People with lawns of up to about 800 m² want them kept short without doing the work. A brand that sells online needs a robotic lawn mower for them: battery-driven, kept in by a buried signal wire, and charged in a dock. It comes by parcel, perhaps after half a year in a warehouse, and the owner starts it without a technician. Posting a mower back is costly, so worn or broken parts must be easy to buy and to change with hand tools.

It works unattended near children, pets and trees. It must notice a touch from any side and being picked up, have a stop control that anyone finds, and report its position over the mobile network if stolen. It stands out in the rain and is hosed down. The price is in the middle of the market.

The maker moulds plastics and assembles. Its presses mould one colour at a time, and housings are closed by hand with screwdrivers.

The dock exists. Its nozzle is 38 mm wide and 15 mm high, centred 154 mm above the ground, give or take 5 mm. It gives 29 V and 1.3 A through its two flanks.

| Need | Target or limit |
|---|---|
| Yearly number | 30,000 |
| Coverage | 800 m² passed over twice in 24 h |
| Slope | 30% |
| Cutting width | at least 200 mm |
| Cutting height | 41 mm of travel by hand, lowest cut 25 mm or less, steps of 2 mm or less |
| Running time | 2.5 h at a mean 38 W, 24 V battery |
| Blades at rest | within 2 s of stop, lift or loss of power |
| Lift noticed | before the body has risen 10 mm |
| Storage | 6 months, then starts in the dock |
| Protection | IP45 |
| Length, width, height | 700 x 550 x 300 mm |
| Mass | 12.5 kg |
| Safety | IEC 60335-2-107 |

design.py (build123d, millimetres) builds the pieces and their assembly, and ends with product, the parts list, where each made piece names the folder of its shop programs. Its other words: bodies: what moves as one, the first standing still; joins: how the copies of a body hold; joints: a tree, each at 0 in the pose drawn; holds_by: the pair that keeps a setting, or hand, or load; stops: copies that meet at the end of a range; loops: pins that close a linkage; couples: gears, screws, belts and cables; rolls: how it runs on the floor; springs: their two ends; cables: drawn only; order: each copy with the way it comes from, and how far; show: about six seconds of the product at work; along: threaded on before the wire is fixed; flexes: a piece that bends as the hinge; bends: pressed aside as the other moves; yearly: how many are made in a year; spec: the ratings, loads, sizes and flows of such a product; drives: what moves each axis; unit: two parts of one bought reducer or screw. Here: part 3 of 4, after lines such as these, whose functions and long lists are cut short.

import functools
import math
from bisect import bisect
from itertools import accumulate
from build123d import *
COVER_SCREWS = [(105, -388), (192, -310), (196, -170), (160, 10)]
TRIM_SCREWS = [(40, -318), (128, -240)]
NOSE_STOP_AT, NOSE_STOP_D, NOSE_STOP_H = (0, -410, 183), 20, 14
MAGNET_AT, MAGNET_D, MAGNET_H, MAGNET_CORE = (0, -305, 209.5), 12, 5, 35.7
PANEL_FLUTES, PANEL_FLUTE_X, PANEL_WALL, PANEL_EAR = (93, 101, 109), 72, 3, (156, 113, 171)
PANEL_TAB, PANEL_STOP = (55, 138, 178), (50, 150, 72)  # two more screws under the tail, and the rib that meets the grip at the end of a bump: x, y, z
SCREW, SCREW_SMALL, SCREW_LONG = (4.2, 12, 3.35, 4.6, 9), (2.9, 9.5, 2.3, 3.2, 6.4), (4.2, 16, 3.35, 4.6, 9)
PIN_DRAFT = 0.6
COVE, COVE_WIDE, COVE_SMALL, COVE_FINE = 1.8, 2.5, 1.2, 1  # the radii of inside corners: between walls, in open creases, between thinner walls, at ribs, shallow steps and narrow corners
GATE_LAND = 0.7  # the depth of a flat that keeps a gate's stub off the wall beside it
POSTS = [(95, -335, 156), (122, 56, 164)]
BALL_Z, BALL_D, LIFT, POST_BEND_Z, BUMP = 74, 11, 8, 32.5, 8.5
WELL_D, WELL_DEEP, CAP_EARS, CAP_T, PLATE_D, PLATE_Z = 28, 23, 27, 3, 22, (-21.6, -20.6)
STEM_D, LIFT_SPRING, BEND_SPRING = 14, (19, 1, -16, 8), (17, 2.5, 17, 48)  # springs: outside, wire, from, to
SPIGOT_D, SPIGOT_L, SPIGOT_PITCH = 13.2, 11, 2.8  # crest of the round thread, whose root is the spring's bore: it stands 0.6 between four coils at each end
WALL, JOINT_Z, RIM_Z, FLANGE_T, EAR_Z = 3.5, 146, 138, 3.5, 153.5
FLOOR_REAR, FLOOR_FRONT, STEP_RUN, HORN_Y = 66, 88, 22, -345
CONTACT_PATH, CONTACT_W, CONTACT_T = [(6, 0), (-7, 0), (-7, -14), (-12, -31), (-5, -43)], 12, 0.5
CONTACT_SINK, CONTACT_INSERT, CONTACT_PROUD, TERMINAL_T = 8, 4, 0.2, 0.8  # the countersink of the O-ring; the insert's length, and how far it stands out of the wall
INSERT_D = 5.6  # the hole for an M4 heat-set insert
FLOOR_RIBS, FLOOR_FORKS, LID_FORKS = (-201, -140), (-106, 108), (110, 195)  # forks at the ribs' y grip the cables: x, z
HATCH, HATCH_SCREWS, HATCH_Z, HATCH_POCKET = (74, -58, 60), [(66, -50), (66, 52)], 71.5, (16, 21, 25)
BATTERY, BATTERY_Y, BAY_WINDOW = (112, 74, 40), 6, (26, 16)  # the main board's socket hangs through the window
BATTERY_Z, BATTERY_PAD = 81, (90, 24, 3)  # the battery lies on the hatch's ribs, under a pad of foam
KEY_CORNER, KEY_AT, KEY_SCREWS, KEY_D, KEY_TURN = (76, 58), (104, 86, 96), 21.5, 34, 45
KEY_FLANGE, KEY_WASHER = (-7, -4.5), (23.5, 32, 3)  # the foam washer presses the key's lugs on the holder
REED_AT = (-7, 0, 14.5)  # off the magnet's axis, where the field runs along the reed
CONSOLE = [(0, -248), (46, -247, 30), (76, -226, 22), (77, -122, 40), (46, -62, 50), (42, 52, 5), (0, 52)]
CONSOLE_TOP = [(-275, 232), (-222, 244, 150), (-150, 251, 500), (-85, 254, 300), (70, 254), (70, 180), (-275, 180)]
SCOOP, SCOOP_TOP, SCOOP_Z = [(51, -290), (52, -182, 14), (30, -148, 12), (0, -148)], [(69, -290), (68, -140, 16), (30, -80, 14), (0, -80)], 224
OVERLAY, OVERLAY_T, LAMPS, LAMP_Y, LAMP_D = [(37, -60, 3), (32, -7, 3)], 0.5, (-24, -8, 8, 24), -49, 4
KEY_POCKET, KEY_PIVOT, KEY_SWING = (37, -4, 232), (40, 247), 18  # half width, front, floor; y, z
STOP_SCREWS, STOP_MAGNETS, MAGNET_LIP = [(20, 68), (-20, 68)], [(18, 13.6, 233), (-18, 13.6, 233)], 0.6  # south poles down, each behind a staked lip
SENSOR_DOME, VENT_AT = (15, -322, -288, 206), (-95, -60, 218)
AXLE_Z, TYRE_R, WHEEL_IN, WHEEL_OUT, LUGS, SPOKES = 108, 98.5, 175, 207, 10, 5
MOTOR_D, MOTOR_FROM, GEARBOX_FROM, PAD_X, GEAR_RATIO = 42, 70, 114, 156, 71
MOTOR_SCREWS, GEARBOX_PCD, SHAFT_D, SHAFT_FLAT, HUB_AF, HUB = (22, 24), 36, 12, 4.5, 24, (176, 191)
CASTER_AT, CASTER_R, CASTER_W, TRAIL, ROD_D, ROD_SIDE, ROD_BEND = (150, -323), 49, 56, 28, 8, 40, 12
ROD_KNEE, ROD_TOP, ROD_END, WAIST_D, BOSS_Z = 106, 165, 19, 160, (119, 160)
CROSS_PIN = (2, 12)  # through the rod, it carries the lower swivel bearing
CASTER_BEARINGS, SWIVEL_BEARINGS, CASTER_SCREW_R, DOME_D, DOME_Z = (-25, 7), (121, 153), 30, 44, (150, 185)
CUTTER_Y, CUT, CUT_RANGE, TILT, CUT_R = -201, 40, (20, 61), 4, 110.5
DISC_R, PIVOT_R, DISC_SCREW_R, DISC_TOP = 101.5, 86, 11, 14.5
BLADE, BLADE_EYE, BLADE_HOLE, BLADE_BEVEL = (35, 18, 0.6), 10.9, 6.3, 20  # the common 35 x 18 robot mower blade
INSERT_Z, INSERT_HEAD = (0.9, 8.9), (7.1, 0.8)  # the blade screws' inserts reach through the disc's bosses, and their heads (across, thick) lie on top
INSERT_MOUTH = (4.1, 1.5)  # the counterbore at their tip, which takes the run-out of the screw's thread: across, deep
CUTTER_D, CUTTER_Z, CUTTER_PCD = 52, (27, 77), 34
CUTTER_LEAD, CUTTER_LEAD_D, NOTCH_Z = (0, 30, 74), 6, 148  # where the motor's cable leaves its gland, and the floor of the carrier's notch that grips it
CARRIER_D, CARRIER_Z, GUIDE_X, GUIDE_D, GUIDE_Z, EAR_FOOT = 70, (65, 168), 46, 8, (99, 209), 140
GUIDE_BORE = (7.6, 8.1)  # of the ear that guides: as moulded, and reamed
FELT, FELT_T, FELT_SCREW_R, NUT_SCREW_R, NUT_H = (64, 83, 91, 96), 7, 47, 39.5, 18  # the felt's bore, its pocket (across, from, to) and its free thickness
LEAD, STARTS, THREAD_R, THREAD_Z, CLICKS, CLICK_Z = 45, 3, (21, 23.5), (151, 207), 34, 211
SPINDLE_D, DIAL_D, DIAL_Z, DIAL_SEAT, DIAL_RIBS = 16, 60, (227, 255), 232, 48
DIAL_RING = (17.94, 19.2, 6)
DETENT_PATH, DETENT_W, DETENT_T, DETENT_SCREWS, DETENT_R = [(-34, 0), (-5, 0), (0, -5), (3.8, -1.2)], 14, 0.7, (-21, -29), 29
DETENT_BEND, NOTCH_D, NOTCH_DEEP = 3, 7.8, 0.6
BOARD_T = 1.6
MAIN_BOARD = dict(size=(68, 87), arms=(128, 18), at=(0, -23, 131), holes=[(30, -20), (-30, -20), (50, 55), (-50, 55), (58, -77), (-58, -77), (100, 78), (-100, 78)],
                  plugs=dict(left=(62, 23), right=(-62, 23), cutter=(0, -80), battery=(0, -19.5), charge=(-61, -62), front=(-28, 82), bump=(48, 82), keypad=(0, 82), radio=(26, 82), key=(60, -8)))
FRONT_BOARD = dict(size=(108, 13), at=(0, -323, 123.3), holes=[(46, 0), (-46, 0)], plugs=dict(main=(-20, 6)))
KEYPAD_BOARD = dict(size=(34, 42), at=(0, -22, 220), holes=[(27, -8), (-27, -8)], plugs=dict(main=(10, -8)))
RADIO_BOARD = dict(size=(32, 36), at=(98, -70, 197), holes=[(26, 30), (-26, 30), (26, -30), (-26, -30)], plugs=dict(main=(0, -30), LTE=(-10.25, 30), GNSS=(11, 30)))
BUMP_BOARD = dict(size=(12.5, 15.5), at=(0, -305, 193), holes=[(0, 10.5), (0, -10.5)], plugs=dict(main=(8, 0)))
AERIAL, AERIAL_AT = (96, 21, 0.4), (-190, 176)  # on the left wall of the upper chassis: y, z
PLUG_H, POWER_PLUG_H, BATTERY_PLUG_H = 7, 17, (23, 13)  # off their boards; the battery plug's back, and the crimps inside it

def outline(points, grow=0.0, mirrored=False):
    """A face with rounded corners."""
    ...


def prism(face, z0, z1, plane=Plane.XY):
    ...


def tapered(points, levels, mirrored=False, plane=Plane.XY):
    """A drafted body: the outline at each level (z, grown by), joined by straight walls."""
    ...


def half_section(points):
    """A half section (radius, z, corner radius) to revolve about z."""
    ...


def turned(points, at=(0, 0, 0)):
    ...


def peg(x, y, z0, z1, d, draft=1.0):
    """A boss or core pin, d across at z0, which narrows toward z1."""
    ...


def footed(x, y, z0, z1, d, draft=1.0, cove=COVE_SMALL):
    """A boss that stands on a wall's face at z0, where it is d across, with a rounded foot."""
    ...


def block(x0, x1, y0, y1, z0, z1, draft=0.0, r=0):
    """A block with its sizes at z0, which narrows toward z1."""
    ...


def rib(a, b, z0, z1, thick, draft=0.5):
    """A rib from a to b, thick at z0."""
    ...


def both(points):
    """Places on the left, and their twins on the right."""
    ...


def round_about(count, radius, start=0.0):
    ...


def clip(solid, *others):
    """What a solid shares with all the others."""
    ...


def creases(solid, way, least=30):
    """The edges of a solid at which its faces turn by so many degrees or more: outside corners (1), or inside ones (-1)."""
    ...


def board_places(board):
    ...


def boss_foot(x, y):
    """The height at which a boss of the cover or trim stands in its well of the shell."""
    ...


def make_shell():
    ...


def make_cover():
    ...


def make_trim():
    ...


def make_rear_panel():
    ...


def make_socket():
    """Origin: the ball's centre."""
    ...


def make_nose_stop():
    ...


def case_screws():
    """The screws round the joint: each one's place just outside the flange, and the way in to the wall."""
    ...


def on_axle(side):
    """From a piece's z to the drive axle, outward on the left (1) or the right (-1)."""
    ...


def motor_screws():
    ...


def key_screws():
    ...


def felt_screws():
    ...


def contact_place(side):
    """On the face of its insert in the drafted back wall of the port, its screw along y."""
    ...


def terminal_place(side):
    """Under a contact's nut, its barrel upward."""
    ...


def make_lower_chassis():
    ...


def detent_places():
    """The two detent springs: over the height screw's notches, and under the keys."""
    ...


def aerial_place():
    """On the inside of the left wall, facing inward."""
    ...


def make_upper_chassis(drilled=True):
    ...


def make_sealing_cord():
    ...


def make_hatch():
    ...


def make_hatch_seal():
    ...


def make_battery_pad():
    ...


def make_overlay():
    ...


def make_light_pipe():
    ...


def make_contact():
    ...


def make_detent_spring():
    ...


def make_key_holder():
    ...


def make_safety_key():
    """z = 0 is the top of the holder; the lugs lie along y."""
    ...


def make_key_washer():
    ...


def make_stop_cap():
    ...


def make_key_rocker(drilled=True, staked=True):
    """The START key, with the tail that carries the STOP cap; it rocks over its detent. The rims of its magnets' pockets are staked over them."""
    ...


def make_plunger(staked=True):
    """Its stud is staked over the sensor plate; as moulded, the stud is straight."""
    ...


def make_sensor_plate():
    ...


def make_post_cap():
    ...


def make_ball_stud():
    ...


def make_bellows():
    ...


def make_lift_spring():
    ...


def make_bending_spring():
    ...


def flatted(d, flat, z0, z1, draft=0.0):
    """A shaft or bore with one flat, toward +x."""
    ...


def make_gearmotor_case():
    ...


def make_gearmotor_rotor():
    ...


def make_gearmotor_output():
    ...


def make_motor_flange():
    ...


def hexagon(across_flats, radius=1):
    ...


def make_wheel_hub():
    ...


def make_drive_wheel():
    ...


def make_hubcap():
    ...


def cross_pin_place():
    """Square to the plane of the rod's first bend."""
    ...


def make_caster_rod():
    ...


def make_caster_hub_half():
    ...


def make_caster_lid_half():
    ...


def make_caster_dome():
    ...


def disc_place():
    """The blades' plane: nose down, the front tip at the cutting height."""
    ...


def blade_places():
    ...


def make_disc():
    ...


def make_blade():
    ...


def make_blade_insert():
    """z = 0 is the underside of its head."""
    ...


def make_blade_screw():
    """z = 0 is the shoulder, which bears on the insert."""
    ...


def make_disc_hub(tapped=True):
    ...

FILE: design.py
def make_cutter_stator():
    (low, top), r = CUTTER_Z, CUTTER_D / 2
    with BuildPart() as case:
        revolve(half_section([(4.03, low - 2), (11, low - 2), (11, low), (r, low), (r, top, 2), (0, top), (0, top - 2), (4.03, top - 2), (4.03, top - 7.9), (13, top - 7.9), (13, low + 8.9), (4.03, low + 8.9)]), Axis.Z)
        x, y, z = CUTTER_LEAD
        add(block(x - 4, x + 4, r - 2, y + 2.8, z - 6, z, r=1))  # the cable's gland
        add([peg(x, y, low, low + 8, 4, 0) for x, y in round_about(3, CUTTER_PCD / 2, 90)], mode=Mode.SUBTRACT)
    return case.part


def make_cutter_rotor():
    low, top = CUTTER_Z
    with BuildPart() as rotor:
        revolve(half_section([(2, DISC_TOP), (4, DISC_TOP), (4, low + 9), (12.5, low + 9), (12.5, top - 8), (4, top - 8), (4, top - 2.5), (0, top - 2.5), (0, DISC_TOP + 9.5), (2, DISC_TOP + 9.5)]), Axis.Z)
        add(block(3, 6, -6, 6, DISC_TOP, DISC_TOP + 9.5), mode=Mode.SUBTRACT)
    return rotor.part


def nut_screws():
    return round_about(3, NUT_SCREW_R, 30)[:2] + [(0, -NUT_SCREW_R)]


def cable_notch():
    half = CUTTER_LEAD_D / 2 - 0.1
    return block(-half, half, CARRIER_D / 2 - 6, CARRIER_D / 2 + 3, NOTCH_Z, CARRIER_Z[1], -3)


def make_carrier(reamed=True):
    """Origin: on the dial's axis, at the ground."""
    (low, top), r, tilted = CARRIER_Z, CARRIER_D / 2, Pos(0, -CUTTER_Y, 0) * disc_place()
    with BuildPart() as carrier:
        add(peg(0, 0, top, low, CARRIER_D, 0.55))
        add([peg(x, 0, top, EAR_FOOT, GUIDE_D + 5.6, 0.6) + rib((x * 0.7, 0), (x, 0), top, EAR_FOOT + 1, 3.4, 0.6) for x in (GUIDE_X, -GUIDE_X)])
        add([peg(x, y, top, top - 15, SCREW_SMALL[4] + 0.6) + rib((x * 0.85, y * 0.85), (x, y), top, top - 14, 2.4) for x, y in nut_screws()])
        floor = tilted * block(-50, 50, -50, 50, CUTTER_Z[0] - 3, CUTTER_Z[0])
        room = turned([(0, low), (r - 3.3, low), (r - 3.5, low + 8), (r - 2.5, top), (0, top)])
        add([part.fillet(COVE, [e for e in creases(part, 1) if low + 1 < e.center().Z < top - 1]) for part in (room - floor).solids()], mode=Mode.SUBTRACT)
        seats = [((tilted * Pos(x, y, CUTTER_Z[0] - 1.5)).position, d) for (x, y), d in [((0, 0), 22.5)] + [(p, 4.6) for p in round_about(3, CUTTER_PCD / 2, 90)]]
        add([peg(p.X, p.Y, p.Z - 4, p.Z + 4, d, 0) for p, d in seats], mode=Mode.SUBTRACT)
        middle = (tilted * Pos(0, 0, CUTTER_Z[0])).position
        add(clip(turned([(21.7, -4), (24, -4), (24, 4), (21.7, 4)], middle), tilted * block(-30, 30, -30, 30, CUTTER_Z[0] - 1.2, CUTTER_Z[0] + 1)), mode=Mode.SUBTRACT)  # the groove of the motor's O-ring
        middle, half = (top + EAR_FOOT) / 2, GUIDE_D / 2
        add([peg(GUIDE_X, 0, end, middle, GUIDE_BORE[reamed], 0.5 * (not reamed)) for end in (top, EAR_FOOT)], mode=Mode.SUBTRACT)
        bore = [(top, 0.25), (middle, 0.12), (EAR_FOOT, 0.25)]
        add(Pos(-GUIDE_X, 0) * tapered([(half + 0.35, -half, half - 0.1), (half + 0.35, half, half - 0.1)], bore, True), mode=Mode.SUBTRACT)  # a slot, so that the rods' spacing may stray
        add([peg(x, y, top, top - 11, SCREW_SMALL[2], PIN_DRAFT) for x, y in nut_screws()] + [cable_notch()], mode=Mode.SUBTRACT)
    return carrier.part


def thread(section, z0, turn):
    """One rib of the height thread: its section (radius, z), swept from z0 through an angle."""
    path = Wire([Edge.make_helix(LEAD, LEAD * turn / 360, THREAD_R[0], center=(0, 0, z0))])
    return Solid.sweep(Pos(0, 0, z0) * half_section(section), path, is_frenet=True)

def make_height_screw():
    (root, crest), (low, top), r = THREAD_R, THREAD_Z, SPINDLE_D / 2
    with BuildPart() as screw:
        revolve(half_section([(root - 1.9, low), (root, low), (root, top), (DETENT_R + 3, top), (DETENT_R + 2.9, CLICK_Z), (DETENT_R - 4.5, CLICK_Z), (DETENT_R - 5, CLICK_Z - 1.2), (12, CLICK_Z - 1.2), (11.5, CLICK_Z),
                              (r + 0.12, CLICK_Z), (r, 221), (6.5, 221), (6.5, 223.8), (r, 223.8), (r - 0.05, DIAL_SEAT), (6, DIAL_SEAT), (6, DIAL_SEAT + 1.35), (r - 1, DIAL_SEAT + 1.35), (r - 1, DIAL_SEAT + 3), (0, DIAL_SEAT + 3), (0, top), (root - 2.5, top, COVE_SMALL)]), Axis.Z)
        add(flatted(SPINDLE_D - 2, 5.6, DIAL_SEAT + 3, 248, PIN_DRAFT))
        add(peg(0, 0, top, 245.5, 8.8, 1.5), mode=Mode.SUBTRACT)
        flank = (crest - root) * math.tan(math.radians(30))
        start = CARRIER_Z[1] + NUT_H / 2 + LEAD / STARTS / 2 - LEAD
        rib_ = clip(thread([(root - 0.5, -4.6), (crest, flank - 4.3), (crest, 4.3 - flank), (root - 0.5, 4.6)], start, 630), peg(0, 0, low + 0.5, top + 0.5, 60, 0))
        add([Rot(0, 0, 360 * k / STARTS) * rib_ for k in range(STARTS)])
        notch = Pos(0, 0, CLICK_Z + NOTCH_D / 2 - NOTCH_DEEP) * Rot(0, 90, 0) * peg(0, 0, DETENT_R - 5.5, DETENT_R + 5, NOTCH_D, 0)
        notch = clip(notch, block(20, 40, -2.3, 2.3, CLICK_Z - 2, CLICK_Z + 1))
        add([Rot(0, 0, 180 + 360 * k / CLICKS) * notch for k in range(CLICKS)], mode=Mode.SUBTRACT)
    return screw.part


def make_height_nut():
    (root, crest), low = THREAD_R, CARRIER_Z[1]
    with BuildPart() as nut:
        with BuildSketch(Plane.XY.offset(low)):
            Circle(CARRIER_D / 2)
            for x, y in nut_screws():
                SlotCenterPoint((x / 2, y / 2), (x, y), 8)
            with Locations(nut_screws()):
                Circle(SCREW_SMALL[3] / 2, mode=Mode.SUBTRACT)
        extrude(amount=3)
        add(peg(0, 0, low, low + NUT_H, 2 * crest + 5.4))
        revolve(half_section([(0, low), (crest + 0.5, low), (crest + 0.3, low + NUT_H / 2), (crest + 0.5, low + NUT_H), (0, low + NUT_H)]), Axis.Z, mode=Mode.SUBTRACT)
        slope, turn = math.tan(math.radians(30)), 40
        tip = LEAD / STARTS / 2 - 4.3 + 0.3 * slope - 0.25
        base = tip + (crest + 0.8 - root - 0.3) * slope
        lug = Rot(0, 0, -turn / 2) * thread([(root + 0.3, -tip), (crest + 0.8, -base), (crest + 0.8, base), (root + 0.3, tip)], low + NUT_H / 2 - LEAD * turn / 720, turn)
        add([Rot(0, 0, 360 * k / STARTS) * lug for k in range(STARTS)])
    return nut.part


def make_felt():
    with BuildPart() as felt:
        with BuildSketch():
            Circle(FELT[1] / 2)
            Circle(FELT[0] / 2, mode=Mode.SUBTRACT)
        extrude(amount=FELT_T)
    return felt.part


def make_felt_cover():
    r = FELT_SCREW_R + 4.8
    with BuildPart() as cover:
        with BuildSketch():
            Circle(r)
            Circle(CARRIER_D / 2 + 1, mode=Mode.SUBTRACT)
            with Locations((r, 0)):
                Rectangle(2 * GATE_LAND, r, mode=Mode.SUBTRACT)
            with Locations(felt_screws()):
                Circle(SCREW_SMALL[3] / 2, mode=Mode.SUBTRACT)
        extrude(amount=-2.5)
    return cover.part


def make_dial():
    (low, top), r = DIAL_Z, DIAL_D / 2
    grip = top - 9
    with BuildPart() as dial:
        rings = [p for k in range(4) for p in ((r, low + 3.8 * k + 3.1), (r - 0.45, low + 3.8 * k + 3.8), (r, low + 3.8 * k + 4.5))]
        revolve(half_section([(r - 3, low), (r, low), *rings, (r, grip), (r - 1, grip + 0.5), (r - 1.4, top - 1.2, 4), (0, top), (0, top - 2.6), (r - 3.8, top - 3.6, 2)]), Axis.Z)
        flute = prism(outline([(r - 0.7, 0), (r + 0.3, -1.7), (r + 0.3, 1.7)]), low - 1, grip + 1)
        add([Rot(0, 0, 360 * (k + 0.5) / DIAL_RIBS) * flute for k in range(DIAL_RIBS)], mode=Mode.SUBTRACT)
        hub, foot = SPINDLE_D / 2 + 1, DIAL_SEAT + 3
        revolve(half_section([(0, foot), (hub - 0.4, foot), (hub - 0.04, foot + 0.5), (hub + 0.04, foot + 0.5 + DIAL_RING[2]), (hub + 0.4, foot + 0.5 + DIAL_RING[2]), (hub + 0.6, top - 2), (0, top - 2)]), Axis.Z)
        add(block(-0.8, 0.8, -12, 12, foot, foot + 10, 1), mode=Mode.SUBTRACT)  # the slit that a spring ring closes on the spindle
        add(flatted(SPINDLE_D - 2.08, 5.56, DIAL_SEAT + 3, 248, PIN_DRAFT) + peg(0, 0, 247, top - 2.6, 10), mode=Mode.SUBTRACT)
        add(Pos(0, 0, top - 1.6) * block(-2, 2, 14, 24, 0, 3, -10, 1), mode=Mode.SUBTRACT)  # the pointer
    return dial.part


def make_scale_cover():
    with BuildPart() as scale:
        add(clip(prism(outline(SCOOP, -0.4, True), SCOOP_Z, SCOOP_Z + 2), prism(outline(CONSOLE, 2.5, True), SCOOP_Z - 1, SCOOP_Z + 3)))
        add(footed(0, CUTTER_Y, SCOOP_Z + 2, DIAL_SEAT - 1, 26, cove=COVE_FINE))
        add(peg(0, CUTTER_Y, SCOOP_Z, DIAL_SEAT, 21.9, PIN_DRAFT), mode=Mode.SUBTRACT)
        swing = 360 * (CUT_RANGE[1] - CUT_RANGE[0]) / LEAD
        ticks = [Pos(0, CUTTER_Y) * Rot(0, 0, 90 + 360 * (CUT - CUT_RANGE[0]) / LEAD - swing * k / 16) * block(33, 42 - 4 * (k % 2), -0.6, 0.6, SCOOP_Z + 1.5, SCOOP_Z + 3) for k in range(17)]
        add(ticks, mode=Mode.SUBTRACT)
    return scale.part


# ---------------------------------------------------------------- boards and standard parts
def bare_board(board):
    with BuildPart() as plate:
        with BuildSketch() as sketch:
            RectangleRounded(2 * board["size"][0], 2 * board["size"][1], 3)
            if "arms" in board:
                reach, width = board["arms"]
                with Locations((0, board["size"][1] - width / 2)):
                    RectangleRounded(2 * reach, width, 3)
                fillet([v for v in sketch.vertices() if abs(abs(v.X) - board["size"][0]) + abs(v.Y - board["size"][1] + width) < 1e-3], 3)
            with Locations(board["holes"]):
                Circle(1.6, mode=Mode.SUBTRACT)
        extrude(amount=BOARD_T)
    return plate.part


def make_main_board():
    return bare_board(MAIN_BOARD)


def make_front_board():
    return bare_board(FRONT_BOARD)


def make_keypad_board():
    return bare_board(KEYPAD_BOARD)


def make_radio_board():
    return bare_board(RADIO_BOARD)


def make_bump_board():
    return bare_board(BUMP_BOARD)


def make_battery():
    with BuildPart() as pack:
        Box(*BATTERY, align=(Align.CENTER, Align.CENTER, Align.MAX))
        fillet(pack.edges().filter_by(Axis.X), 9)
        fillet(pack.faces().filter_by(Axis.X).edges(), 2)
    return pack.part


def pan_screw(d, length, head, high, point):
    """A pan head screw with its cross recess."""
    with BuildPart() as screw:
        revolve(half_section([(0, -length), (d / 2 - point * 0.5, -length), (d / 2, point - length), (d / 2, 0), (head / 2, 0), (head / 2, high * 0.55), (head * 0.32, high), (0, high)]), Axis.Z)
        add([Rot(0, 0, turn) * block(-head * 0.27, head * 0.27, -d * 0.11, d * 0.11, high * 0.5, high + 1) for turn in (0, 90)], mode=Mode.SUBTRACT)
    return screw.part


def tapping_screw(d, length):
    return pan_screw(d, length, 1.9 * d, 0.83 * d, 0.8 * d)


def sleeve(bore, outside, length):
    with BuildPart() as part:
        with BuildSketch():
            Circle(outside / 2)
            if bore:
                Circle(bore / 2, mode=Mode.SUBTRACT)
        extrude(amount=length)
    return part.part


def lock_nut(d, flats, high, total):
    with BuildPart() as nut:
        extrude(outline([p[:2] for p in hexagon(flats)]), high, dir=(0, 0, 1))
        add(peg(0, 0, high, total, flats * 0.94, 15))
        Cylinder(d / 2, 3 * total, mode=Mode.SUBTRACT)
    return nut.part


def o_ring(bore, cord):
    with BuildPart() as ring:
        Torus((bore + cord) / 2, cord / 2)
    return ring.part


def make_e_clip():
    with BuildPart() as clip_:
        with BuildSketch():
            Circle(11.5)
            Circle(6, mode=Mode.SUBTRACT)
            with Locations((0, 10)):
                Rectangle(10.5, 20, mode=Mode.SUBTRACT)
        extrude(amount=1.3)
    return clip_.part


def make_dial_ring():
    bore, outside, high = DIAL_RING
    with BuildPart() as ring:
        with BuildSketch():
            Circle(outside / 2)
            Circle(bore / 2, mode=Mode.SUBTRACT)
            Rectangle(outside, 2, align=(Align.MIN, Align.CENTER), mode=Mode.SUBTRACT)
        extrude(amount=high)
    return ring.part


def make_vent():
    with BuildPart() as vent:
        revolve(half_section([(4.8, -9), (5.6, -9), (6.4, -5), (6.4, -4.05), (5.95, -4.05), (5.95, 0), (8.5, 0), (8.5, 4, 2), (0, 4), (0, 2), (4.8, 2)]), Axis.Z)
    return vent.part


def make_reed_switch():
    with BuildPart() as switch:
        Box(23, 14, 6, align=(Align.CENTER, Align.CENTER, Align.MIN))
    return switch.part


def make_aerial():
    with BuildPart() as aerial:
        Box(*AERIAL, align=(Align.CENTER, Align.CENTER, Align.MIN))
    return aerial.part


def make_ring_terminal():
    with BuildPart() as terminal:
        with BuildSketch():
            Circle(4)
            Rectangle(8, 3, align=(Align.MIN, Align.CENTER))
            Circle(2.15, mode=Mode.SUBTRACT)
        extrude(amount=TERMINAL_T)
        add(Pos(6.5, 0, 1.8) * Rot(0, 90, 0) * turned([(1, 0), (1.7, 0), (1.7, 5), (1, 5)]))
    return terminal.part


def make_push_washer():
    with BuildPart() as washer:
        revolve(half_section([(ROD_D / 2 - 0.045, 0), (6, 0), (7.5, 0.8), (7.5, 1.2), (6, 0.4), (ROD_D / 2 - 0.045, 0.4)]), Axis.Z)
    return washer.part


def socket_screw(d, length, head):
    with BuildPart() as screw:
        revolve(half_section([(0, -length), (d / 2 - 0.35, -length), (d / 2, 0.35 - length), (d / 2, 0), (head / 2, 0), (head / 2, d - 0.3), (head / 2 - 0.25, d), (0, d)]), Axis.Z)
        extrude(Pos(0, 0, d) * outline([p[:2] for p in hexagon(d * 0.8)]), d * 0.55, dir=(0, 0, -1), mode=Mode.SUBTRACT)
    return screw.part


def dowel(d, length):
    with BuildPart() as pin:
        Cylinder(d / 2, length, align=(Align.CENTER, Align.CENTER, Align.MIN))
        chamfer(pin.edges().filter_by(GeomType.CIRCLE), d / 10)
    return pin.part


# ---------------------------------------------------------------- assembly
UP = Rot(180, 0, 0)  # a screw that goes in from below
SIDES = (1, -1)
POST_PLACES = [Pos(*post) for post in both(POSTS)]
SWIVELS = [Pos(x, y, 0) for x, y in both([CASTER_AT])]
AXLES = [place * Pos(0, TRAIL, CASTER_R) * Rot(0, 90, 0) for place in SWIVELS]
DIAL_AXIS = Pos(0, CUTTER_Y, 0)

if __name__ == "__main__":
    screw, long_screw, small_screw, short_screw = tapping_screw(*SCREW[:2]), tapping_screw(*SCREW_LONG[:2]), tapping_screw(*SCREW_SMALL[:2]), tapping_screw(SCREW_SMALL[0], 6.5)
    m4x8, m4x10, m4x12 = (pan_screw(4, length, 8, 3.1, 0.5) for length in (8, 10, 12))
    m3x10, m4_nut, m8_nut, m8_washer, insert = socket_screw(3, 10, 5.5), lock_nut(4, 7, 3.2, 5), lock_nut(8, 13, 6.8, 9.2), sleeve(8.4, 16, 1.6), make_blade_insert()
    inner_608, outer_608, inner_6901, outer_6901, lip_seal = sleeve(8, 12.5, 7), sleeve(13, 22, 7), sleeve(12, 15.8, 6), sleeve(16.3, 24, 6), sleeve(12, 22, 5)
    spigot_ring, contact_ring, terminal, cross_pin = o_ring(24, 1.5), o_ring(5.5, 1), make_ring_terminal(), sleeve(1.2, CROSS_PIN[0], CROSS_PIN[1])
    spacer, contact_insert, magnet = sleeve(ROD_D + 0.2, 12, SWIVEL_BEARINGS[1] - SWIVEL_BEARINGS[0] - 7), sleeve(4, INSERT_D, CONTACT_INSERT), sleeve(0, 8, 3)
    post_ring, motor_ring, key_pin, guide_rod, push_washer = o_ring(28, 2), o_ring(42, 2), dowel(3, 14), dowel(GUIDE_D, GUIDE_Z[1] - GUIDE_Z[0]), make_push_washer()
    socket, plunger, sensor_plate, post_cap, ball_stud, bellows = make_socket(), make_plunger(), make_sensor_plate(), make_post_cap(), make_ball_stud(), make_bellows()
    lift_spring, bending_spring, contact, detent_spring, blade, blade_screw = make_lift_spring(), make_bending_spring(), make_contact(), make_detent_spring(), make_blade(), make_blade_screw()
    gearmotor_case, gearmotor_rotor, gearmotor_output = make_gearmotor_case(), make_gearmotor_rotor(), make_gearmotor_output()
    motor_flange, wheel_hub, drive_wheel, hubcap = make_motor_flange(), make_wheel_hub(), make_drive_wheel(), make_hubcap()
    caster_rod, caster_hub_half, caster_lid_half, caster_dome, light_pipe = make_caster_rod(), make_caster_hub_half(), make_caster_lid_half(), make_caster_dome(), make_light_pipe()
    assembly = Compound(children=[
        Pos() * make_lower_chassis(),  # Lower chassis-1
        Pos() * make_upper_chassis(),  # Upper chassis-1
        Pos(0, 0, JOINT_Z - 2.9) * make_sealing_cord(),  # Sealing cord-1
        *[Pos(x, y, EAR_Z) * long_screw for x, y, dx, dy in case_screws()],  # Case screw
        Pos(*VENT_AT) * make_vent(),  # Vent-1
        Pos(0, 0, CONSOLE_TOP[-3][1] - OVERLAY_T) * make_overlay(),  # Overlay-1
        *[Pos(x, LAMP_Y, CONSOLE_TOP[-3][1] - OVERLAY_T) * light_pipe for x in LAMPS],  # Light pipe
        Pos(0, BATTERY_Y, BATTERY_Z + BATTERY[2]) * make_battery(),  # Battery-1
        Pos(0, BATTERY_Y, BATTERY_Z + BATTERY[2]) * make_battery_pad(),  # Battery pad-1
        Pos(0, 0, FLOOR_REAR + WALL) * make_hatch_seal(),  # Hatch seal-1
        Pos() * make_hatch(),  # Hatch-1
        *[Pos(x, y, HATCH_Z - 2.5) * UP * screw for x, y in both(HATCH_SCREWS)],  # Hatch screw
        *[contact_place(side) * contact for side in SIDES],  # Charging contact
        *[contact_place(side) * Pos(0, -CONTACT_T, 0) * Rot(90, 0, 0) * m4x12 for side in SIDES],  # Contact screw
        *[contact_place(side) * Pos(0, CONTACT_INSERT + TERMINAL_T, 0) * Rot(-90, 0, 0) * m4_nut for side in SIDES],  # Contact nut
        *[contact_place(side) * Pos(0, 0.41, 0) * Rot(90, 0, 0) * contact_ring for side in SIDES],  # Contact O-ring
        *[contact_place(side) * Rot(-90, 0, 0) * contact_insert for side in SIDES],  # Contact insert
        *[terminal_place(side) * terminal for side in SIDES],  # Ring terminal
        Pos(*KEY_AT) * Rot(0, 0, 135) * make_key_holder(),  # Key holder-1
        *[Pos(x, y, KEY_AT[2] - 2.5) * UP * small_screw for x, y in key_screws()],  # Holder screw
        Pos(*KEY_AT) * make_safety_key(),  # Safety key-1
        Pos(*KEY_AT) * Pos(0, 0, KEY_FLANGE[1]) * make_key_washer(),  # Key washer-1
        Pos(*KEY_AT) * Pos(0, 0, 7) * magnet,  # Key magnet-1
        Pos(*KEY_AT) * Pos(*REED_AT) * make_reed_switch(),  # Key switch-1
        Pos(*MAIN_BOARD["at"]) * make_main_board(),  # Main board-1
        Pos(*FRONT_BOARD["at"]) * make_front_board(),  # Front board-1
        Pos(*KEYPAD_BOARD["at"]) * make_keypad_board(),  # Keypad board-1
        Pos(*BUMP_BOARD["at"]) * make_bump_board(),  # Collision board-1
        Pos(*RADIO_BOARD["at"]) * UP * make_radio_board(),  # Radio board-1
        aerial_place() * make_aerial(),  # Aerial-1
        *[Pos(x, y, board["at"][2] + BOARD_T) * short_screw for board in (MAIN_BOARD, FRONT_BOARD) for x, y in board_places(board)],  # Lower board screw
        *[Pos(x, y, board["at"][2] - BOARD_T * (board is RADIO_BOARD)) * UP * small_screw for board in (KEYPAD_BOARD, BUMP_BOARD, RADIO_BOARD) for x, y in board_places(board)],  # Upper board screw
        Pos() * make_key_rocker(),  # Start key-1
        Pos() * make_stop_cap(),  # Stop key-1
        *[Pos(x, y, 246.8) * UP * small_screw for x, y in STOP_SCREWS],  # Stop key screw
        *[Pos(*at) * magnet for at in STOP_MAGNETS],  # Stop magnet
        *[Pos(0, *KEY_PIVOT) * Rot(0, 90 * side, 0) * Pos(0, 0, 28.5) * key_pin for side in SIDES],  # Key pin
        *[place * detent_spring for place in detent_places()],  # Detent spring
        *[place * Pos(x, -DETENT_T / 2, 0) * Rot(90, 0, 0) * short_screw for place in detent_places() for x in DETENT_SCREWS],  # Detent screw
        *[on_axle(side) * gearmotor_case for side in SIDES],  # Gearmotor case
        *[on_axle(side) * gearmotor_rotor for side in SIDES],  # Gearmotor rotor
        *[on_axle(side) * gearmotor_output for side in SIDES],  # Gearmotor output
        *[on_axle(side) * motor_flange for side in SIDES],  # Motor flange
        *[on_axle(side) * Pos(x, y, PAD_X + 3.5) * m3x10 for side in SIDES for x, y in round_about(4, GEARBOX_PCD / 2)],  # Gearbox screw
        *[on_axle(side) * Pos(x, y, PAD_X + 3.5) * screw for side in SIDES for x, y in motor_screws()],  # Flange screw
        *[on_axle(side) * Pos(0, 0, PAD_X - 1.4) * motor_ring for side in SIDES],  # Motor O-ring
        *[on_axle(side) * Pos(0, 0, PAD_X + 0.6) * spigot_ring for side in SIDES],  # Spigot O-ring
        *[on_axle(side) * Pos(0, 0, PAD_X + 2) * outer_6901 for side in SIDES],  # Wheel bearing outer
        *[on_axle(side) * Pos(0, 0, PAD_X + 2) * inner_6901 for side in SIDES],  # Wheel bearing inner
        *[on_axle(side) * Pos(0, 0, PAD_X + 10) * lip_seal for side in SIDES],  # Shaft seal
        *[on_axle(side) * wheel_hub for side in SIDES],  # Wheel hub
        *[on_axle(side) * drive_wheel for side in SIDES],  # Drive wheel
        *[on_axle(side) * Pos(0, 0, HUB[1] + 3) * m8_washer for side in SIDES],  # Wheel washer
        *[on_axle(side) * Pos(0, 0, HUB[1] + 4.6) * m8_nut for side in SIDES],  # Wheel nut
        *[on_axle(side) * hubcap for side in SIDES],  # Hubcap
        *[place * caster_rod for place in SWIVELS],  # Caster rod
        *[place * caster_dome for place in SWIVELS],  # Caster dome
        *[place * Pos(0, 0, z) * outer_608 for place in SWIVELS for z in SWIVEL_BEARINGS],  # Swivel bearing outer
        *[place * Pos(0, 0, z) * inner_608 for place in SWIVELS for z in SWIVEL_BEARINGS],  # Swivel bearing inner
        *[place * Pos(0, 0, SWIVEL_BEARINGS[1] + 7) * push_washer for place in SWIVELS],  # Swivel washer
        *[place * cross_pin_place() * cross_pin for place in SWIVELS],  # Swivel pin
        *[place * Pos(0, 0, SWIVEL_BEARINGS[0] + 7) * spacer for place in SWIVELS],  # Swivel spacer
        *[place * caster_hub_half for place in AXLES],  # Caster hub half
        *[place * caster_lid_half for place in AXLES],  # Caster lid half
        *[place * Pos(x, y, 2.5) * screw for place in AXLES for x, y in round_about(3, CASTER_SCREW_R)],  # Caster screw
        *[place * Pos(0, 0, z) * outer_608 for place in AXLES for z in CASTER_BEARINGS],  # Caster bearing outer
        *[place * Pos(0, 0, z) * inner_608 for place in AXLES for z in CASTER_BEARINGS],  # Caster bearing inner
        *[place * end * push_washer for place in AXLES for end in (Pos(0, 0, CASTER_BEARINGS[0]) * UP, Pos(0, 0, CASTER_BEARINGS[1] + 7))],  # Axle washer
        *[DIAL_AXIS * Pos(x, 0, GUIDE_Z[0]) * guide_rod for x in (GUIDE_X, -GUIDE_X)],  # Guide rod
        DIAL_AXIS * make_carrier(),  # Motor carrier-1
        DIAL_AXIS * make_height_nut(),  # Height nut-1
        *[DIAL_AXIS * Pos(x, y, CARRIER_Z[1] + 3) * small_screw for x, y in nut_screws()],  # Nut screw
        DIAL_AXIS * make_height_screw(),  # Height screw-1
        DIAL_AXIS * Pos(0, 0, 222.4) * o_ring(13, 2),  # Dial O-ring-1
        DIAL_AXIS * Pos(0, 0, DIAL_SEAT) * make_e_clip(),  # Dial clip-1
        DIAL_AXIS * make_dial(),  # Dial-1
        DIAL_AXIS * Pos(0, 0, DIAL_SEAT + 3.5) * make_dial_ring(),  # Dial ring-1
        Pos() * make_scale_cover(),  # Scale cover-1
        DIAL_AXIS * Pos(0, 0, FELT[2]) * make_felt(),  # Felt seal-1
        DIAL_AXIS * Pos(0, 0, FELT[2]) * make_felt_cover(),  # Felt cover-1
        *[DIAL_AXIS * Pos(x, y, FELT[2] - 2.5) * UP * small_screw for x, y in felt_screws()],  # Felt screw
        disc_place() * make_cutter_stator(),  # Cutter stator-1
        disc_place() * make_cutter_rotor(),  # Cutter rotor-1
        disc_place() * Pos(0, 0, CUTTER_Z[0] - 0.6) * o_ring(44, 1.5),  # Cutter O-ring-1
        *[disc_place() * Pos(x, y, CUTTER_Z[0] - 3) * UP * m4x8 for x, y in round_about(3, CUTTER_PCD / 2, 90)],  # Cutter screw
        disc_place() * make_disc_hub(),  # Disc hub-1
        disc_place() * Pos(0, 0, DISC_TOP - 3) * UP * m4x10,  # Hub screw-1
        disc_place() * make_disc(),  # Disc-1
        *[disc_place() * Pos(x, y, DISC_TOP - 3) * UP * m4x8 for x, y in round_about(3, DISC_SCREW_R, 30)],  # Disc screw
        *[disc_place() * place * Pos(0, 0, INSERT_Z[1]) * insert for place in blade_places()],  # Blade insert
        *[disc_place() * place * Pos(0, 0, -BLADE[2] / 2) * blade for place in blade_places()],  # Blade
        *[disc_place() * place * Pos(0, 0, INSERT_Z[0]) * UP * blade_screw for place in blade_places()],  # Blade screw
        *[place * plunger for place in POST_PLACES],  # Plunger
        *[place * Pos(0, 0, PLATE_Z[0]) * sensor_plate for place in POST_PLACES],  # Sensor plate
        *[place * Pos(0, 0, LIFT_SPRING[2]) * lift_spring for place in POST_PLACES],  # Lift spring
        *[place * post_cap for place in POST_PLACES],  # Post cap
        *[place * Pos(0, 0, -0.8) * post_ring for place in POST_PLACES],  # Post O-ring
        *[place * Pos(0, y, 3) * screw for place in POST_PLACES for y in (CAP_EARS, -CAP_EARS)],  # Post screw
        *[place * Pos(0, 0, BEND_SPRING[2]) * bending_spring for place in POST_PLACES],  # Bending spring
        *[place * ball_stud for place in POST_PLACES],  # Ball stud
        *[place * bellows for place in POST_PLACES],  # Bellows
        *[place * Pos(0, 0, BALL_Z) * socket for place in POST_PLACES],  # Socket
        Pos() * make_shell(),  # Shell-1
        Pos() * make_cover(),  # Cover-1
        Pos() * make_trim(),  # Trim-1
        *[Pos(x, y, boss_foot(x, y) - 2.5) * UP * screw for x, y in both(COVER_SCREWS + TRIM_SCREWS)],  # Cover screw
        Pos() * make_rear_panel(),  # Rear panel-1
        *[Pos(*at) * UP * screw for at in both([PANEL_EAR, PANEL_TAB])],  # Panel screw
        Pos(*NOSE_STOP_AT) * make_nose_stop(),  # Nose stop-1
        Pos(*NOSE_STOP_AT) * Pos(0, 0, -3) * UP * screw,  # Nose stop screw-1
        Pos(*MAGNET_AT) * sleeve(0, MAGNET_D, MAGNET_H),  # Shell magnet-1
    ])


# ---------------------------------------------------------------- product
def copies(name, *numbers):
    return [f"{name}-{k}" for k in numbers]


def each(number, *names):
    return [f"{name}-{number}" for name in names]


def spot(place):
    return [round(v, 3) for v in place.position]


def way_of(place):
    return [round(v, 6) for v in place.z_axis.direction]


def made(folder, material, finish, **more):
    return dict(folder=folder, material=material, finish=finish, **more)


def heat_set_insert(end, kind="heat-set insert", plain=0):
    return {"bought": f"{kind} M4 x {abs(end):g}, knurled brass, for a {INSERT_D} hole", "finish": "brass", "material": "brass C360", "grams": 0.11 * abs(end),
            "threads": [{"male": False, "d": 4, "pitch": 0.7, "from": [0, 0, 0], "to": [0, 0, end - math.copysign(plain, end)]}]}


def put(names, way, travel, **more):
    return {"put": [names] if isinstance(names, str) else names, "from": list(way), "travel": travel, **more}


def first(*names):
    return {"put": list(names)}


def plug(board, name, way, high=PLUG_H, aside=0):
    """The back of the plug in a board's socket, which faces up (1) or down (-1)."""
    (x, y, z), (u, v) = board["at"], board["plugs"][name]
    if board is RADIO_BOARD:
        return [x + u, y - v, z - BOARD_T - high]
    return [x + u + aside, y + v, z + BOARD_T + high if way > 0 else z - high]


def lead(d, finish, *points):
    """A cable through points (place, direction) of the chassis, or (body, place, direction)."""
    return {"d": d, "finish": finish, "through": [[p[0] if len(p) == 3 else "chassis", list(p[-2]), list(p[-1])] for p in points]}


def in_forks(x, z):
    return [((x, y, z), BEHIND) for y in FLOOR_RIBS]


def to_main(name, high=PLUG_H, aside=0):
    return plug(MAIN_BOARD, name, 1, high, aside), BELOW


ABOVE, BELOW, LEFT, RIGHT, AHEAD, BEHIND = (0, 0, 1), (0, 0, -1), (1, 0, 0), (-1, 0, 0), (0, -1, 0), (0, 1, 0)
BATTERY_LOOP = [(21, 100, RIGHT), (-20, 84, RIGHT), (-30, 93, ABOVE), (-21, 102, LEFT), (-9, 99, LEFT), *[(0, MAIN_BOARD["at"][2] - down, ABOVE) for down in BATTERY_PLUG_H]]  # the lead's way through its pocket and into its plug: x, z
BLACK, GREY, GREEN, PALE, RED = "#202023 plastic", "#333338 plastic", "#96e61e plastic", "#d5d8dc plastic", "#e62a3c plastic"
GEARMOTOR = "brushless motor 24 V 20 W with Hall sensors and planetary gearbox 71:1, 42 mm"
CUTTER_MOTOR = "brushless motor 24 V 60 W 2500 rpm, 52 mm, sealed ball bearings"
HANDS = ((1, "left", 1), (2, "right", -1))
POST_NAMES = ["front left", "front right", "rear left", "rear right"]
DISC_UP = way_of(disc_place())
DISC_DOWN = [-v for v in DISC_UP]
HEIGHT_RANGE = [cut - CUT for cut in CUT_RANGE]
BUMP_SWING = round(math.degrees(math.asin(BUMP / (BALL_Z - POST_BEND_Z))))


def drive_steps(k, side):
    """The shaft is pressed through the bearing while an anvil reaches the inner ring through the seal's seat; the seal follows, over a sleeve on the shaft's flat."""
    out, four = (side, 0, 0), range(4 * k - 3, 4 * k + 1)
    return [{"group": f"drive {k}", "steps": [
        first(f"Motor flange-{k}"), put(each(k, "Wheel bearing outer", "Wheel bearing inner"), (-side, 0, 0), 15), put(f"Spigot O-ring-{k}", (-side, 0, 0), 10),
        put(each(k, "Gearmotor case", "Gearmotor rotor", "Gearmotor output"), (-side, 0, 0), 60), put(copies("Gearbox screw", *four), out, 20), put(f"Shaft seal-{k}", out, 45), put(f"Motor O-ring-{k}", (-side, 0, 0), 95)]},
        put(f"@drive {k}", out, 100), put(copies("Flange screw", *four), out, 20)]


def wheel_steps(k, side):
    return [put(f"{name}-{k}", (side, 0, 0), 45) for name in ("Wheel hub", "Drive wheel", "Wheel washer", "Wheel nut", "Hubcap")]


def caster_steps(k):
    a, b = 2 * k - 1, 2 * k
    return [put(each(a, "Swivel bearing outer", "Swivel bearing inner"), BELOW, 20), put(f"Swivel spacer-{k}", ABOVE, 40), put(each(b, "Swivel bearing outer", "Swivel bearing inner"), ABOVE, 20),
            {"group": f"caster hub {k}", "steps": [first(f"Caster hub half-{k}"), put(each(a, "Caster bearing outer", "Caster bearing inner"), RIGHT, 15), put(each(b, "Caster bearing outer", "Caster bearing inner"), LEFT, 15)]},
            {"group": f"caster {k}", "steps": [
                first(f"Caster rod-{k}"), put(f"Swivel pin-{k}", way_of(cross_pin_place()), 15), put(f"Axle washer-{a}", LEFT, 50), put(f"@caster hub {k}", LEFT, 55), put(f"Axle washer-{b}", LEFT, 15),
                put(f"Caster lid half-{k}", LEFT, 30), put(copies("Caster screw", 3 * k - 2, 3 * k - 1, 3 * k), LEFT, 45)]},
            put(f"@caster {k}", BELOW, 60), put(f"Swivel washer-{k}", ABOVE, 15), put(f"Caster dome-{k}", ABOVE, 30)]

def post_steps(k):
    screwed = dict(lead=SPIGOT_PITCH, at=spot(POST_PLACES[k - 1]))
    return [{"group": f"post {k}", "steps": [
        first(f"Plunger-{k}"), put(f"Sensor plate-{k}", BELOW, 10), put(f"Lift spring-{k}", ABOVE, 55), put(f"Post cap-{k}", ABOVE, 50),
        put(f"Post O-ring-{k}", BELOW, 30), put(f"Bending spring-{k}", ABOVE, 14, **screwed), put(f"Ball stud-{k}", ABOVE, 14, **screwed)]},
        put(f"@post {k}", ABOVE, 40), put(copies("Post screw", 2 * k - 1, 2 * k), ABOVE, 25), put(f"Bellows-{k}", ABOVE, 85)]


product = {
    "name": "Robotic lawn mower",
    "yearly": 30000,
    "pieces": {
        "Shell": made("shell", "ASA", GREY), "Cover": made("cover", "ASA", GREEN), "Trim": made("trim", "ASA", GREY), "Rear panel": made("rear_panel", "ASA", GREY),
        "Socket": made("socket", "rubber EPDM", "black rubber"), "Nose stop": made("nose_stop", "rubber EPDM", "black rubber"),
        "Lower chassis": made("lower_chassis", "ASA", BLACK), "Upper chassis": made("upper_chassis", "ASA", BLACK), "Hatch": made("hatch", "ASA", BLACK),
        "Hatch seal": made("hatch_seal", "foam", "black rubber"), "Key washer": made("key_washer", "foam", "black rubber"), "Battery pad": made("battery_pad", "foam", "black rubber"),
        "Overlay": made("overlay", "PET", "black plastic"),
        # The charging contacts stand free; the dock's nozzle, which is not part of the mower, spreads each by 3 mm with about 4 N
        "Charging contact": made("contact", "phosphor bronze", "nickel", flexible=True), "Detent spring": made("detent_spring", "stainless spring steel 301", "stainless steel", flexible=True),
        "Key holder": made("key_holder", "ASA", BLACK), "Safety key": made("safety_key", "ASA", PALE), "Start key": made("key_rocker", "ASA", BLACK, set=True), "Stop key": made("stop_cap", "ASA", RED),
        "Main board": made("main_board", "FR4", "green plastic"), "Front board": made("front_board", "FR4", "green plastic"), "Keypad board": made("keypad_board", "FR4", "green plastic"),
        "Collision board": made("bump_board", "FR4", "green plastic"), "Radio board": made("radio_board", "FR4", "green plastic"),
        "Motor flange": made("motor_flange", "PA6-GF30", BLACK), "Wheel hub": made("wheel_hub", "sintered steel", "blackened steel"), "Drive wheel": made("drive_wheel", "PP-GF30", BLACK), "Hubcap": made("hubcap", "ASA", PALE),
        "Caster rod": made("caster_rod", "stainless steel 304", "stainless steel"), "Caster dome": made("caster_dome", "PP", BLACK),
        "Caster hub half": made("caster_hub_half", "PA6", BLACK), "Caster lid half": made("caster_lid_half", "PA6", BLACK),
        "Motor carrier": made("carrier", "PA6-GF30", BLACK), "Height nut": made("height_nut", "PA6", "white plastic"), "Height screw": made("height_screw", "acetal (POM)", "white plastic"),
        "Dial": made("dial", "ASA", BLACK), "Scale cover": made("scale_cover", "ASA", BLACK), "Felt seal": made("felt", "felt", "grey felt"), "Felt cover": made("felt_cover", "ASA", BLACK),
        "Disc": made("disc", "PA6-GF30", BLACK), "Blade": made("blade", "stainless steel 420", "stainless steel"),
        "Disc hub": made("disc_hub", "aluminium A380", "aluminium", threads=[{"male": False, "d": 4, "pitch": 0.7, "from": [x, y, DISC_TOP], "to": [x, y, DISC_TOP + 5]} for x, y in round_about(3, DISC_SCREW_R, 30)]),
        "Blade screw": made("blade_screw", "bolt steel 23MnB4", "zinc steel", threads=[{"male": True, "d": 4, "pitch": 0.7, "from": [0, 0, -0.9], "to": [0, 0, -8]}]),
        "Plunger": made("plunger", "acetal (POM)", "white plastic", set=True), "Sensor plate": made("sensor_plate", "aluminium 5052-H32", "aluminium"), "Post cap": made("post_cap", "PA6-GF30", BLACK),
        "Lift spring": made("lift_spring", "stainless steel 304", "stainless steel"),
        "Bending spring": made("bending_spring", "spring steel", "zinc steel"),
        "Ball stud": made("ball_stud", "PA6-GF30", BLACK), "Bellows": made("bellows", "rubber EPDM", "black rubber"),
        "Gearmotor case": {"bought": GEARMOTOR, "finish": "steel", "material": "steel", "grams": 480,
                           "threads": [{"male": False, "d": 3, "pitch": 0.5, "from": [x, y, PAD_X], "to": [x, y, PAD_X - 9]} for x, y in round_about(4, GEARBOX_PCD / 2)]},
        "Gearmotor rotor": {"bought": GEARMOTOR, "finish": "steel", "material": "steel", "grams": 80},
        "Gearmotor output": {"bought": GEARMOTOR, "finish": "steel", "material": "steel", "grams": 170, "threads": [{"male": True, "d": 8, "pitch": 1.25, "from": [0, 0, HUB[1] + 1], "to": [0, 0, 206]}]},
        "Cutter stator": {"bought": CUTTER_MOTOR, "finish": "aluminium", "material": "steel", "grams": 370,
                          "threads": [{"male": False, "d": 4, "pitch": 0.7, "from": [x, y, CUTTER_Z[0]], "to": [x, y, CUTTER_Z[0] + 8]} for x, y in round_about(3, CUTTER_PCD / 2, 90)]},
        "Cutter rotor": {"bought": CUTTER_MOTOR, "finish": "steel", "material": "steel", "grams": 140, "threads": [{"male": False, "d": 4, "pitch": 0.7, "from": [0, 0, DISC_TOP], "to": [0, 0, DISC_TOP + 9.5]}]},
        "Battery": {"bought": "lithium-ion battery pack 24 V 4 Ah, 6S2P, with protection board and thermistor", "finish": "blue plastic", "material": "plastic", "grams": 780},
        "Blade insert": heat_set_insert(INSERT_Z[0] - INSERT_Z[1], "headed, counterbored heat-set insert", INSERT_MOUTH[1]), "Contact insert": heat_set_insert(CONTACT_INSERT),
        "Aerial": {"bought": "flexible adhesive aerial 96 x 21 for LTE 700 to 2700 MHz and GNSS, 50 ohm, two U.FL leads", "finish": "black plastic", "material": "PET", "grams": 3},
        "Key switch": {"bought": "reed switch in a flat case, 30 V 0.5 A", "finish": "black plastic", "material": "plastic", "grams": 5},
        "Vent": {"bought": "snap-in membrane vent 12 mm, IP67", "finish": "black plastic", "material": "plastic", "grams": 2},
        "Light pipe": {"bought": "light pipe 3 x 30 with a head", "finish": "clear", "material": "PC", "grams": 0.3},
        "Sealing cord": {"bought": "EPDM foam cord 4 mm", "finish": "black rubber", "material": "foam", "grams": 10},
        "Swivel pin": {"bought": "spring pin ISO 8752 2 x 12, stainless", "finish": "stainless steel", "material": "stainless steel 304", "grams": 0.2},
        "Swivel spacer": {"bought": "nylon spacer 8.2 x 12 x 25", "finish": "white plastic", "material": "PA6", "grams": 1.7},
        "Ring terminal": {"bought": "crimp ring terminal M4 for 1 mm2, tinned", "finish": "tin", "material": "copper", "grams": 0.6},
        "Dial ring": {"bought": "knob compression ring 18 x 6, spring steel", "finish": "blackened steel", "material": "spring steel", "grams": 1.6},
        "Shaft seal": {"bought": "radial shaft seal 12 x 22 x 5 NBR", "finish": "black rubber", "material": "rubber NBR", "grams": 3},
        **{name: {"bought": "push-on washer for an 8 mm shaft", "finish": "stainless steel", "material": "stainless steel 304", "grams": 0.4} for name in ("Swivel washer", "Axle washer")},
        **{name: {"bought": "TAPPING 4.2x12", "finish": "blackened steel"} for name in ("Hatch screw", "Flange screw", "Caster screw", "Post screw", "Cover screw", "Panel screw", "Nose stop screw")},
        **{name: {"bought": "TAPPING 2.9x9.5"} for name in ("Holder screw", "Upper board screw", "Stop key screw", "Nut screw", "Felt screw")},
        **{f"Wheel bearing {ring}": {"bought": "BEARING 6901"} for ring in ("outer", "inner")},
        **{f"{name} bearing {ring}": {"bought": "ball bearing 608-2RS, stainless", "finish": "stainless steel", "material": "stainless steel 420", "grams": grams} for name in ("Swivel", "Caster") for ring, grams in (("outer", 9), ("inner", 3))},
        "Detent screw": {"bought": "TAPPING 2.9x6.5"}, "Lower board screw": {"bought": "TAPPING 2.9x6.5"}, "Case screw": {"bought": "TAPPING 4.2x16", "finish": "blackened steel"}, "Contact screw": {"bought": "ISO7045 M4x12"}, "Contact nut": {"bought": "ISO10511 M4"}, "Gearbox screw": {"bought": "ISO4762 M3x10"},
        "Cutter screw": {"bought": "ISO7045 M4x8"}, "Disc screw": {"bought": "ISO7045 M4x8", "finish": "blackened steel"}, "Hub screw": {"bought": "ISO7045 M4x10", "finish": "blackened steel"},
        "Wheel washer": {"bought": "ISO7089 M8"}, "Wheel nut": {"bought": "ISO7040 M8"}, "Guide rod": {"bought": "ISO2338 8x110"},
        "Key pin": {"bought": "knurled pin for plastics 3 x 14, stainless", "finish": "stainless steel", "material": "stainless steel 304", "grams": 0.8},
        "Dial clip": {"bought": "DIN6799 12"},
        "Motor O-ring": {"bought": "ORING 42x2"}, "Post O-ring": {"bought": "ORING 28x2"}, "Dial O-ring": {"bought": "ORING 13x2"},
        "Spigot O-ring": {"bought": "ORING 24x1.5"}, "Cutter O-ring": {"bought": "ORING 44x1.5"}, "Contact O-ring": {"bought": "ORING 5.5x1"},
        "Shell magnet": {"bought": "MAGNET 12x5"}, "Key magnet": {"bought": "MAGNET 8x3"}, "Stop magnet": {"bought": "MAGNET 8x3"}},
    "bodies": {
        "chassis": ["Lower chassis-1"],
        **{f"{hand} wheel": each(k, "Gearmotor output", "Wheel bearing inner", "Wheel hub", "Drive wheel", "Wheel washer", "Wheel nut", "Hubcap") for k, hand, side in HANDS},
        **{f"{hand} rotor": each(k, "Gearmotor rotor") for k, hand, side in HANDS},
        **{f"{hand} swivel": each(k, "Caster rod", "Swivel pin", "Swivel spacer", "Swivel washer") + [c for n in (2 * k - 1, 2 * k) for c in each(n, "Swivel bearing inner", "Caster bearing inner", "Axle washer")] for k, hand, side in HANDS},
        **{f"{hand} caster": each(k, "Caster hub half", "Caster lid half") + copies("Caster bearing outer", 2 * k - 1, 2 * k) + copies("Caster screw", 3 * k - 2, 3 * k - 1, 3 * k) for k, hand, side in HANDS},
        "dial": each(1, "Height screw", "Dial O-ring", "Dial clip", "Dial", "Dial ring"),
        "carrier": each(1, "Motor carrier", "Height nut", "Cutter stator", "Cutter O-ring") + copies("Nut screw", 1, 2, 3) + copies("Cutter screw", 1, 2, 3),
        "disc": each(1, "Cutter rotor", "Disc hub", "Hub screw", "Disc") + [c for k in (1, 2, 3) for c in each(k, "Disc screw", "Blade insert", "Blade screw")],
        **{f"blade {k}": each(k, "Blade") for k in (1, 2, 3)},
        "keys": each(1, "Start key", "Stop key") + copies("Stop magnet", 1, 2) + copies("Key pin", 1, 2) + copies("Stop key screw", 1, 2),
        "safety key": each(1, "Safety key", "Key washer", "Key magnet"),
        "plungers": [c for k in (1, 2, 3, 4) for c in each(k, "Plunger", "Sensor plate", "Bending spring")],
        **{f"{name} stud": each(k, "Ball stud") for k, name in enumerate(POST_NAMES, 1)},
        "shell": each(1, "Shell", "Cover", "Trim", "Rear panel", "Nose stop", "Nose stop screw", "Shell magnet") + copies("Socket", 1, 2, 3, 4) + copies("Cover screw", *range(1, 13)) + copies("Panel screw", 1, 2, 3, 4)},
    # Push-on washers bite with their teeth; spring pins, knurled pins, shaft seals and the gearboxes' k5 shafts are oversize as sold; all are drawn at their nominal sizes
    # The screws of blades, disc, hub, cutter motor, gearboxes and contacts carry a locking and sealing compound on their threads, which is no piece here
    "joins": [
        ["Vent-1", "Upper chassis-1", "snap"], ["Overlay-1", "Upper chassis-1", "glue"], ["Hatch seal-1", "Hatch-1", "glue"], ["Battery pad-1", "Battery-1", "glue"], ["Key washer-1", "Safety key-1", "glue"],
        ["Key switch-1", "Lower chassis-1", "glue"], ["Scale cover-1", "Upper chassis-1", "press"], ["Dial-1", "Height screw-1", "press"], ["Dial ring-1", "Dial-1", "press"],
        ["Key magnet-1", "Safety key-1", "glue"], ["Shell magnet-1", "Shell-1", "glue"], ["Aerial-1", "Upper chassis-1", "glue"],
        *[[insert, "Disc-1", "press"] for insert in copies("Blade insert", 1, 2, 3)], *[[pipe, "Upper chassis-1", "glue"] for pipe in copies("Light pipe", 1, 2, 3, 4)],
        *[join for k in (1, 2) for join in (
            ["Start key-1", f"Stop magnet-{k}", "stake"], [f"Contact insert-{k}", "Upper chassis-1", "press"],
            [f"Guide rod-{k}", "Lower chassis-1", "press"], [f"Key pin-{k}", "Start key-1", "press"], [f"Caster dome-{k}", "Lower chassis-1", "press"], each(k, "Wheel bearing outer", "Motor flange") + ["press"], each(k, "Shaft seal", "Motor flange") + ["press"],
            each(k, "Wheel bearing inner", "Gearmotor output") + ["press"], each(k, "Hubcap", "Drive wheel") + ["snap"], each(k, "Swivel pin", "Caster rod") + ["press"], each(k, "Swivel washer", "Caster rod") + ["press"])],
        *[join for n, k in ((1, 1), (2, 1), (3, 2), (4, 2)) for join in (
            [f"Swivel bearing outer-{n}", "Lower chassis-1", "press"], [f"Caster bearing outer-{n}", f"Caster hub half-{k}", "press"], [f"Axle washer-{n}", f"Caster rod-{k}", "press"])],
        *[join for k in (1, 2, 3, 4) for join in (
            each(k, "Plunger", "Sensor plate") + ["stake"], each(k, "Bellows", "Post cap") + ["press"], [f"Socket-{k}", "Shell-1", "snap"])]],
    "joints": [
        *[joint for (k, hand, side), swivel, axle in zip(HANDS, SWIVELS, AXLES) for joint in (
            {"name": f"{hand} wheel", "type": "hinge", "on": "chassis", "moves": f"{hand} wheel", "at": [side * (PAD_X + 5), 0, AXLE_Z], "axis": LEFT},
            {"name": f"{hand} rotor", "type": "hinge", "on": "chassis", "moves": f"{hand} rotor", "at": [side * GEARBOX_FROM, 0, AXLE_Z], "axis": LEFT},
            {"name": f"{hand} swivel", "type": "hinge", "on": "chassis", "moves": f"{hand} swivel", "at": spot(swivel * Pos(0, 0, sum(BOSS_Z) / 2)), "axis": ABOVE},
            {"name": f"{hand} caster", "type": "hinge", "on": f"{hand} swivel", "moves": f"{hand} caster", "at": spot(axle), "axis": LEFT})],
        {"name": "dial", "type": "hinge", "on": "chassis", "moves": "dial", "at": [0, CUTTER_Y, SCOOP_Z], "axis": BELOW, "range": [360 * h / LEAD for h in HEIGHT_RANGE], "holds_by": ["Detent spring-1", "Height screw-1"]},
        {"name": "height", "type": "slide", "on": "chassis", "moves": "carrier", "at": [0, CUTTER_Y, EAR_FOOT], "axis": ABOVE, "range": HEIGHT_RANGE},
        {"name": "cutter", "type": "hinge", "on": "carrier", "moves": "disc", "at": spot(disc_place() * Pos(0, 0, CUTTER_Z[0])), "axis": DISC_UP},
        # The blades are held out by their own swing, and fold back on a stone
        *[{"name": f"blade {k}", "type": "hinge", "on": "disc", "moves": f"blade {k}", "at": spot(disc_place() * place), "axis": DISC_UP, "holds_by": "load"} for k, place in enumerate(blade_places(), 1)],
        {"name": "stop key", "type": "hinge", "on": "chassis", "moves": "keys", "at": [0, *KEY_PIVOT], "axis": LEFT, "range": [-KEY_SWING, 0], "holds_by": ["Detent spring-2", "Start key-1"]},
        {"name": "safety key", "type": "hinge", "on": "chassis", "moves": "safety key", "at": list(KEY_AT), "axis": ABOVE, "holds_by": ["Key washer-1", "Key holder-1"]},
        {"name": "shell lift", "type": "slide", "on": "chassis", "moves": "plungers", "at": spot(POST_PLACES[0]), "axis": ABOVE, "range": [0, LIFT]},
        *[{"name": f"{name} bump", "type": "hinge", "on": "plungers", "moves": f"{name} stud", "at": spot(place * Pos(0, 0, POST_BEND_Z)), "axis": LEFT, "range": [-BUMP_SWING, BUMP_SWING], "flexes": f"Bending spring-{k}"}
          for k, (name, place) in enumerate(zip(POST_NAMES, POST_PLACES), 1)],
        {"name": "shell", "type": "hinge", "on": "front left stud", "moves": "shell", "at": spot(POST_PLACES[0] * Pos(0, 0, BALL_Z)), "axis": LEFT}],
    "loops": [{"between": ["shell", f"{name} stud"], "type": "ball", "at": spot(place * Pos(0, 0, BALL_Z))} for name, place in zip(POST_NAMES[1:], POST_PLACES[1:])],
    "couples": [
        *[{"follows": f"{hand} rotor", "drive": f"{hand} wheel", "ratio": GEAR_RATIO, "between": each(k, "Gearmotor rotor", "Gearmotor output"), "unit": True} for k, hand, side in HANDS],
        {"follows": "height", "drive": "dial", "ratio": LEAD / 360, "between": ["Height nut-1", "Height screw-1"], "starts": STARTS}],
    "stops": [
        {"joint": "height", "at": HEIGHT_RANGE[0], "between": ["Motor carrier-1", "Lower chassis-1"]}, {"joint": "height", "at": HEIGHT_RANGE[1], "between": ["Height nut-1", "Height screw-1"]},
        *[{"joint": "stop key", "at": at, "between": ["Start key-1", "Upper chassis-1"]} for at in (0, -KEY_SWING)],
        {"joint": "front left bump", "at": -BUMP_SWING, "between": ["Nose stop-1", "Upper chassis-1"]}, {"joint": "front left bump", "at": BUMP_SWING, "between": ["Rear panel-1", "Lower chassis-1"]},
        {"joint": "shell lift", "at": 0, "between": ["Plunger-1", "Upper chassis-1"]}, {"joint": "shell lift", "at": LIFT, "between": ["Plunger-1", "Post cap-1"]}],
    "bends": [["Detent spring-1", "Height screw-1"], ["Detent spring-2", "Start key-1"]],
    "springs": [spring for k, (name, place) in enumerate(zip(POST_NAMES, POST_PLACES), 1) for spring in (
        {"copy": f"Lift spring-{k}", "from": ["plungers", spot(place * Pos(0, 0, LIFT_SPRING[2]))], "to": ["chassis", spot(place * Pos(0, 0, LIFT_SPRING[3]))]},
        {"copy": f"Bending spring-{k}", "from": ["plungers", spot(place * Pos(0, 0, BEND_SPRING[2]))], "to": [f"{name} stud", spot(place * Pos(0, 0, BEND_SPRING[3]))]},
        {"copy": f"Bellows-{k}", "from": ["chassis", spot(place * Pos(0, 0, 3))], "to": [f"{name} stud", spot(place * Pos(0, 0, BEND_SPRING[3] + 5))]})],
    "rolls": {"along": list(AHEAD), "wheels": [wheel for k, hand, side in HANDS for wheel in ([f"{hand} wheel", f"Drive wheel-{k}"], [f"{hand} caster", f"Caster hub half-{k}", f"Caster lid half-{k}"])]},
    "drives": [
        *[{"joint": f"{hand} wheel", "by": each(k, "Gearmotor case", "Gearmotor output"), "rated": 3, "peak": 6, "speed": 186} for k, hand, side in HANDS],
        {"joint": "cutter", "by": ["Cutter stator-1", "Cutter rotor-1"], "rated": 0.15, "peak": 0.35, "speed": 15000}],
